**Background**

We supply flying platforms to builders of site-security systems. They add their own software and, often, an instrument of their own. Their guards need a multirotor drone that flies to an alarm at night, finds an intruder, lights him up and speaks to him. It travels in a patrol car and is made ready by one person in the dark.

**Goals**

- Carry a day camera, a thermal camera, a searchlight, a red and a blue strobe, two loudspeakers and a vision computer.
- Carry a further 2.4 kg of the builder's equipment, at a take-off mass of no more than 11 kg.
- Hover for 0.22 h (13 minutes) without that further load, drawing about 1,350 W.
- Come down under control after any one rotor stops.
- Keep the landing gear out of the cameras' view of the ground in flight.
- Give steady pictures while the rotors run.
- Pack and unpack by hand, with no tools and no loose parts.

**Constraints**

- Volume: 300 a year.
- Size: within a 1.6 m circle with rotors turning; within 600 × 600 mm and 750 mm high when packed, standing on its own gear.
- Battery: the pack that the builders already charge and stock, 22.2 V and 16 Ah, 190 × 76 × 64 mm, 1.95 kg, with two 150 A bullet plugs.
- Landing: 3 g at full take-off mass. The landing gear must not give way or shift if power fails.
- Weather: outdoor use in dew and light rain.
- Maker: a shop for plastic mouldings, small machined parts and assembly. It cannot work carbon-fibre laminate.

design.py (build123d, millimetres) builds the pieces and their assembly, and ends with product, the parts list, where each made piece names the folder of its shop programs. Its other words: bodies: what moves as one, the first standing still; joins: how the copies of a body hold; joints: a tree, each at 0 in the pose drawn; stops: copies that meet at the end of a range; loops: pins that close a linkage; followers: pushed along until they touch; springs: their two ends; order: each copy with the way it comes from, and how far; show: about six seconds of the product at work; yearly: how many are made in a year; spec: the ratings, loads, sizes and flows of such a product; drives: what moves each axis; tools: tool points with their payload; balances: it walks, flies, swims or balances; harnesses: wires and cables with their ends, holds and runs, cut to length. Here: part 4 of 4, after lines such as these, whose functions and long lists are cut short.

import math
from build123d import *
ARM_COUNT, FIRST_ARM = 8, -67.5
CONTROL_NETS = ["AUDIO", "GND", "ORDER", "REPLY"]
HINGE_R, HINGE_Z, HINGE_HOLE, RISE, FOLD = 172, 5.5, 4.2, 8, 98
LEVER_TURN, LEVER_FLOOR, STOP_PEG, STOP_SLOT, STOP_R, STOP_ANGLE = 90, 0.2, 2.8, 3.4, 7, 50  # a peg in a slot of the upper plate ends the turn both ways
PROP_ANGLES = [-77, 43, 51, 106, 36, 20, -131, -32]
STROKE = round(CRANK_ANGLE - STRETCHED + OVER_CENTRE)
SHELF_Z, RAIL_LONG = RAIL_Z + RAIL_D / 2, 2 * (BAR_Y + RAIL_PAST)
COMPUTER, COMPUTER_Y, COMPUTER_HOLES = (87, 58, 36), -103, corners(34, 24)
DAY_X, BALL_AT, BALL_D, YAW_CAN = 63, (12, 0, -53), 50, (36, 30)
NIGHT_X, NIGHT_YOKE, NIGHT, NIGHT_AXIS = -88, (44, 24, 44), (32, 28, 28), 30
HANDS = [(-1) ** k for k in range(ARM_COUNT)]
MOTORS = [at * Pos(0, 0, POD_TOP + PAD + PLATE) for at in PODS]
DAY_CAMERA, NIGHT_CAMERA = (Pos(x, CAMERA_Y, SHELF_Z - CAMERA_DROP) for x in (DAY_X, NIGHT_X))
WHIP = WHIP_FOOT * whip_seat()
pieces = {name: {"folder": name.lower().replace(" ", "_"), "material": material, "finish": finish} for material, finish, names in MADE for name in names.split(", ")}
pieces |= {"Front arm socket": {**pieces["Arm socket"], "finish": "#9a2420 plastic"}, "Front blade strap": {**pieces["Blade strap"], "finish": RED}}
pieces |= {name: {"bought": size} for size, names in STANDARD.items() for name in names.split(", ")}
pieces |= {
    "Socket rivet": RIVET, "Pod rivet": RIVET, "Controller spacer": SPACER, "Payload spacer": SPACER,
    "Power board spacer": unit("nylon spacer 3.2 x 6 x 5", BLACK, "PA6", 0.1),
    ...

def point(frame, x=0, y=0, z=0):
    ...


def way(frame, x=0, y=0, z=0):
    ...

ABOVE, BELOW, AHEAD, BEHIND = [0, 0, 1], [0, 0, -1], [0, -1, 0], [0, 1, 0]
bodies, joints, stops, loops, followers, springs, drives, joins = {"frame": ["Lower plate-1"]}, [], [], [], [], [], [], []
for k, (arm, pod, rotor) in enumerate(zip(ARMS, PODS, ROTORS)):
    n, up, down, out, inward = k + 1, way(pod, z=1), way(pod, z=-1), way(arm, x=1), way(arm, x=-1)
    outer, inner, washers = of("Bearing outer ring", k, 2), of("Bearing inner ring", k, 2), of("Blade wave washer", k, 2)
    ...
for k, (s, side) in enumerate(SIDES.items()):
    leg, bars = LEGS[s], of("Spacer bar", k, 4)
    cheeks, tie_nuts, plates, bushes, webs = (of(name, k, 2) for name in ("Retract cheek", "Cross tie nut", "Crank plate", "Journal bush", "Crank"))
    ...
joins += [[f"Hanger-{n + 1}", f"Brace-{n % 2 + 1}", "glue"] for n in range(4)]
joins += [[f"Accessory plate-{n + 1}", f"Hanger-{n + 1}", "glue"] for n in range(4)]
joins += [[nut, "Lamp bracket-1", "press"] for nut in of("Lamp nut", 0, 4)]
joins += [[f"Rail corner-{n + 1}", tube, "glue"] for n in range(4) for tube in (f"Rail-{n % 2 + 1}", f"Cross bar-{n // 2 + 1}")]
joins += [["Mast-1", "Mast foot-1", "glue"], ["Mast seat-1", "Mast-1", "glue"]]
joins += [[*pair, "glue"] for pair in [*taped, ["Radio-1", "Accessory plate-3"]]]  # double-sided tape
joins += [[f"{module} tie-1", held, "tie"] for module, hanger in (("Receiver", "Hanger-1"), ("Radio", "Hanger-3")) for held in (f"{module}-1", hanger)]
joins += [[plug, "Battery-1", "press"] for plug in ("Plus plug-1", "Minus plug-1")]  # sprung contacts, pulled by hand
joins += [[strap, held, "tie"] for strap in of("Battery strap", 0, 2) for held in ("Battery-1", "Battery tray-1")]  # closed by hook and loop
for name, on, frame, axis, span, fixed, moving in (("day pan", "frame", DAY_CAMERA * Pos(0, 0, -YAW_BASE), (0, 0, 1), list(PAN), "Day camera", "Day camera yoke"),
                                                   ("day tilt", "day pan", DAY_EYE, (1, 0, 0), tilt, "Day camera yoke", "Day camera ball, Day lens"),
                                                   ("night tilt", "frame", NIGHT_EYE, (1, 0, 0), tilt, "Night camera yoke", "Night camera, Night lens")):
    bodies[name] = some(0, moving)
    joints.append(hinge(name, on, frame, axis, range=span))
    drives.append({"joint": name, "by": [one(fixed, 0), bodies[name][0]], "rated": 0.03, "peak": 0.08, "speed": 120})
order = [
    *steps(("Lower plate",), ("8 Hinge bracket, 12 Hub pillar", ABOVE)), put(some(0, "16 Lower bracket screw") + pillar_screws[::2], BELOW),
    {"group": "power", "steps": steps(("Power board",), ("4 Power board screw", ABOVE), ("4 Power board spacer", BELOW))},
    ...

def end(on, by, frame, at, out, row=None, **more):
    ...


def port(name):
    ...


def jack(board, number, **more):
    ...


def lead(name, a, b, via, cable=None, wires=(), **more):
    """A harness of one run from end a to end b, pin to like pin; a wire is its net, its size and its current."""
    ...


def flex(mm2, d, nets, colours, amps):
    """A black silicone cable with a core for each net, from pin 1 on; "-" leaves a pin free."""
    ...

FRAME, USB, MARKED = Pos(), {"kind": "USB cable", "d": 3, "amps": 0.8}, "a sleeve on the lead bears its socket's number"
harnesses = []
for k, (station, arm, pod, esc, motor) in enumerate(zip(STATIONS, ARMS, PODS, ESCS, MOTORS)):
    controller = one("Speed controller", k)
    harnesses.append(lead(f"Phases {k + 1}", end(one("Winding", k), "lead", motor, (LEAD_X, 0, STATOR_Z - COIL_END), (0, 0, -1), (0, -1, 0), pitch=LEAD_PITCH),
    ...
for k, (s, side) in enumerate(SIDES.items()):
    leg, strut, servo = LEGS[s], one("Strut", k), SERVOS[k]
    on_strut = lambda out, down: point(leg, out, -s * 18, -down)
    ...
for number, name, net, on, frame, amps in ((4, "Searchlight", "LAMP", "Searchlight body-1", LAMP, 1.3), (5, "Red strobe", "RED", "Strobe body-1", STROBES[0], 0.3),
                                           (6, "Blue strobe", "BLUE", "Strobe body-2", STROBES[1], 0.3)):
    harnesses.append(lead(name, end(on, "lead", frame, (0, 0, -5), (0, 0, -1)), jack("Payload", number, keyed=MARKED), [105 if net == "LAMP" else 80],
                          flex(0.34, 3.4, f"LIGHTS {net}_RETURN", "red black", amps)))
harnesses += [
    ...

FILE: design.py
    lead("Payload control", jack("Payload", 3), port("control"), [45], flex(0.08, 2.5, " ".join(CONTROL_NETS), "white black green yellow", 0.01)),
    lead("Day camera", end("Day camera-1", "lead", DAY_CAMERA, (0, YAW_CAN[0] / 2, -6), (0, 1, 0)), port("day"), [148, [50, -32, 295]], cable=USB),
    lead("Night camera", end("Night camera yoke-1", "lead", NIGHT_CAMERA, (10, NIGHT_YOKE[1] / 2, -5), (0, 1, 0)), port("night"), [148, [-52, -32, 295]], cable=USB),
    lead("Radio", port("data"), port("radio"), [110, [-22, -52, 374], [-4, -28, 358]], cable=USB),
    lead("Whip feed", end("Whip antenna-1", "lead", WHIP, (0, 0, -9), (0, 0, -1)), {**port("aerial"), "exit": ABOVE}, [115, [-138, -8, 415], [-132, -45, 403]], cable={"kind": "coax", "d": 1.4}),
]


def rotors(turns):
    """After so many turns, with each blade holder across its arm."""
    return {f"rotor {k + 1}": 360 * turns * hand + 90 - PROP_ANGLES[k] for k, hand in enumerate(HANDS)}


def each_arm(joint, value):
    return {joint.format(k + 1): value for k in range(ARM_COUNT)}


product = {
    "name": "Guard octocopter with searchlight, strobes and loudspeakers",
    "yearly": 300,
    "pieces": pieces, "bodies": bodies, "joins": joins, "joints": joints, "stops": stops, "loops": loops, "followers": followers, "springs": springs, "drives": drives, "order": order, "harnesses": harnesses,
    "tools": [{"on": "Payload deck-1", "at": [0, COMPUTER_Y, SHELF_Z], "payload_kg": 2.4}],  # up to the take-off mass of 11 kg
    "balances": True,
    "show": [
        {"move": rotors(6) | {"left crank": STROKE, "right crank": STROKE, "day pan": 120, "day tilt": 60, "night tilt": 60}, "light": True, "seconds": 3.2, "steady": True},
        {"move": rotors(12) | {"left crank": 0, "right crank": 0, "day pan": -60, "day tilt": 0, "night tilt": 0}, "seconds": 3.2, "steady": True},
        {"move": each_arm("blade {}a", 90) | each_arm("blade {}b", -90) | each_arm("lock {}", LEVER_TURN) | {"day pan": 0}, "seconds": 0.7},
        {"move": each_arm("arm {}", FOLD), "seconds": 1.2},
    ],
    # The mass is an estimate: airframe 4.3 kg, battery 1.95, payload and avionics 2.3.
    "spec": {"grams": 8600, "volts": 22.2, "watts": 1350, "run_hours": 0.22,
             "loads": [{"on": "Motor plate-1", "newtons": 25, "way": way(MOTORS[0], z=1), "at": point(MOTORS[0])}, {"joint": "arm 1", "newton_metres": 9}]},
}
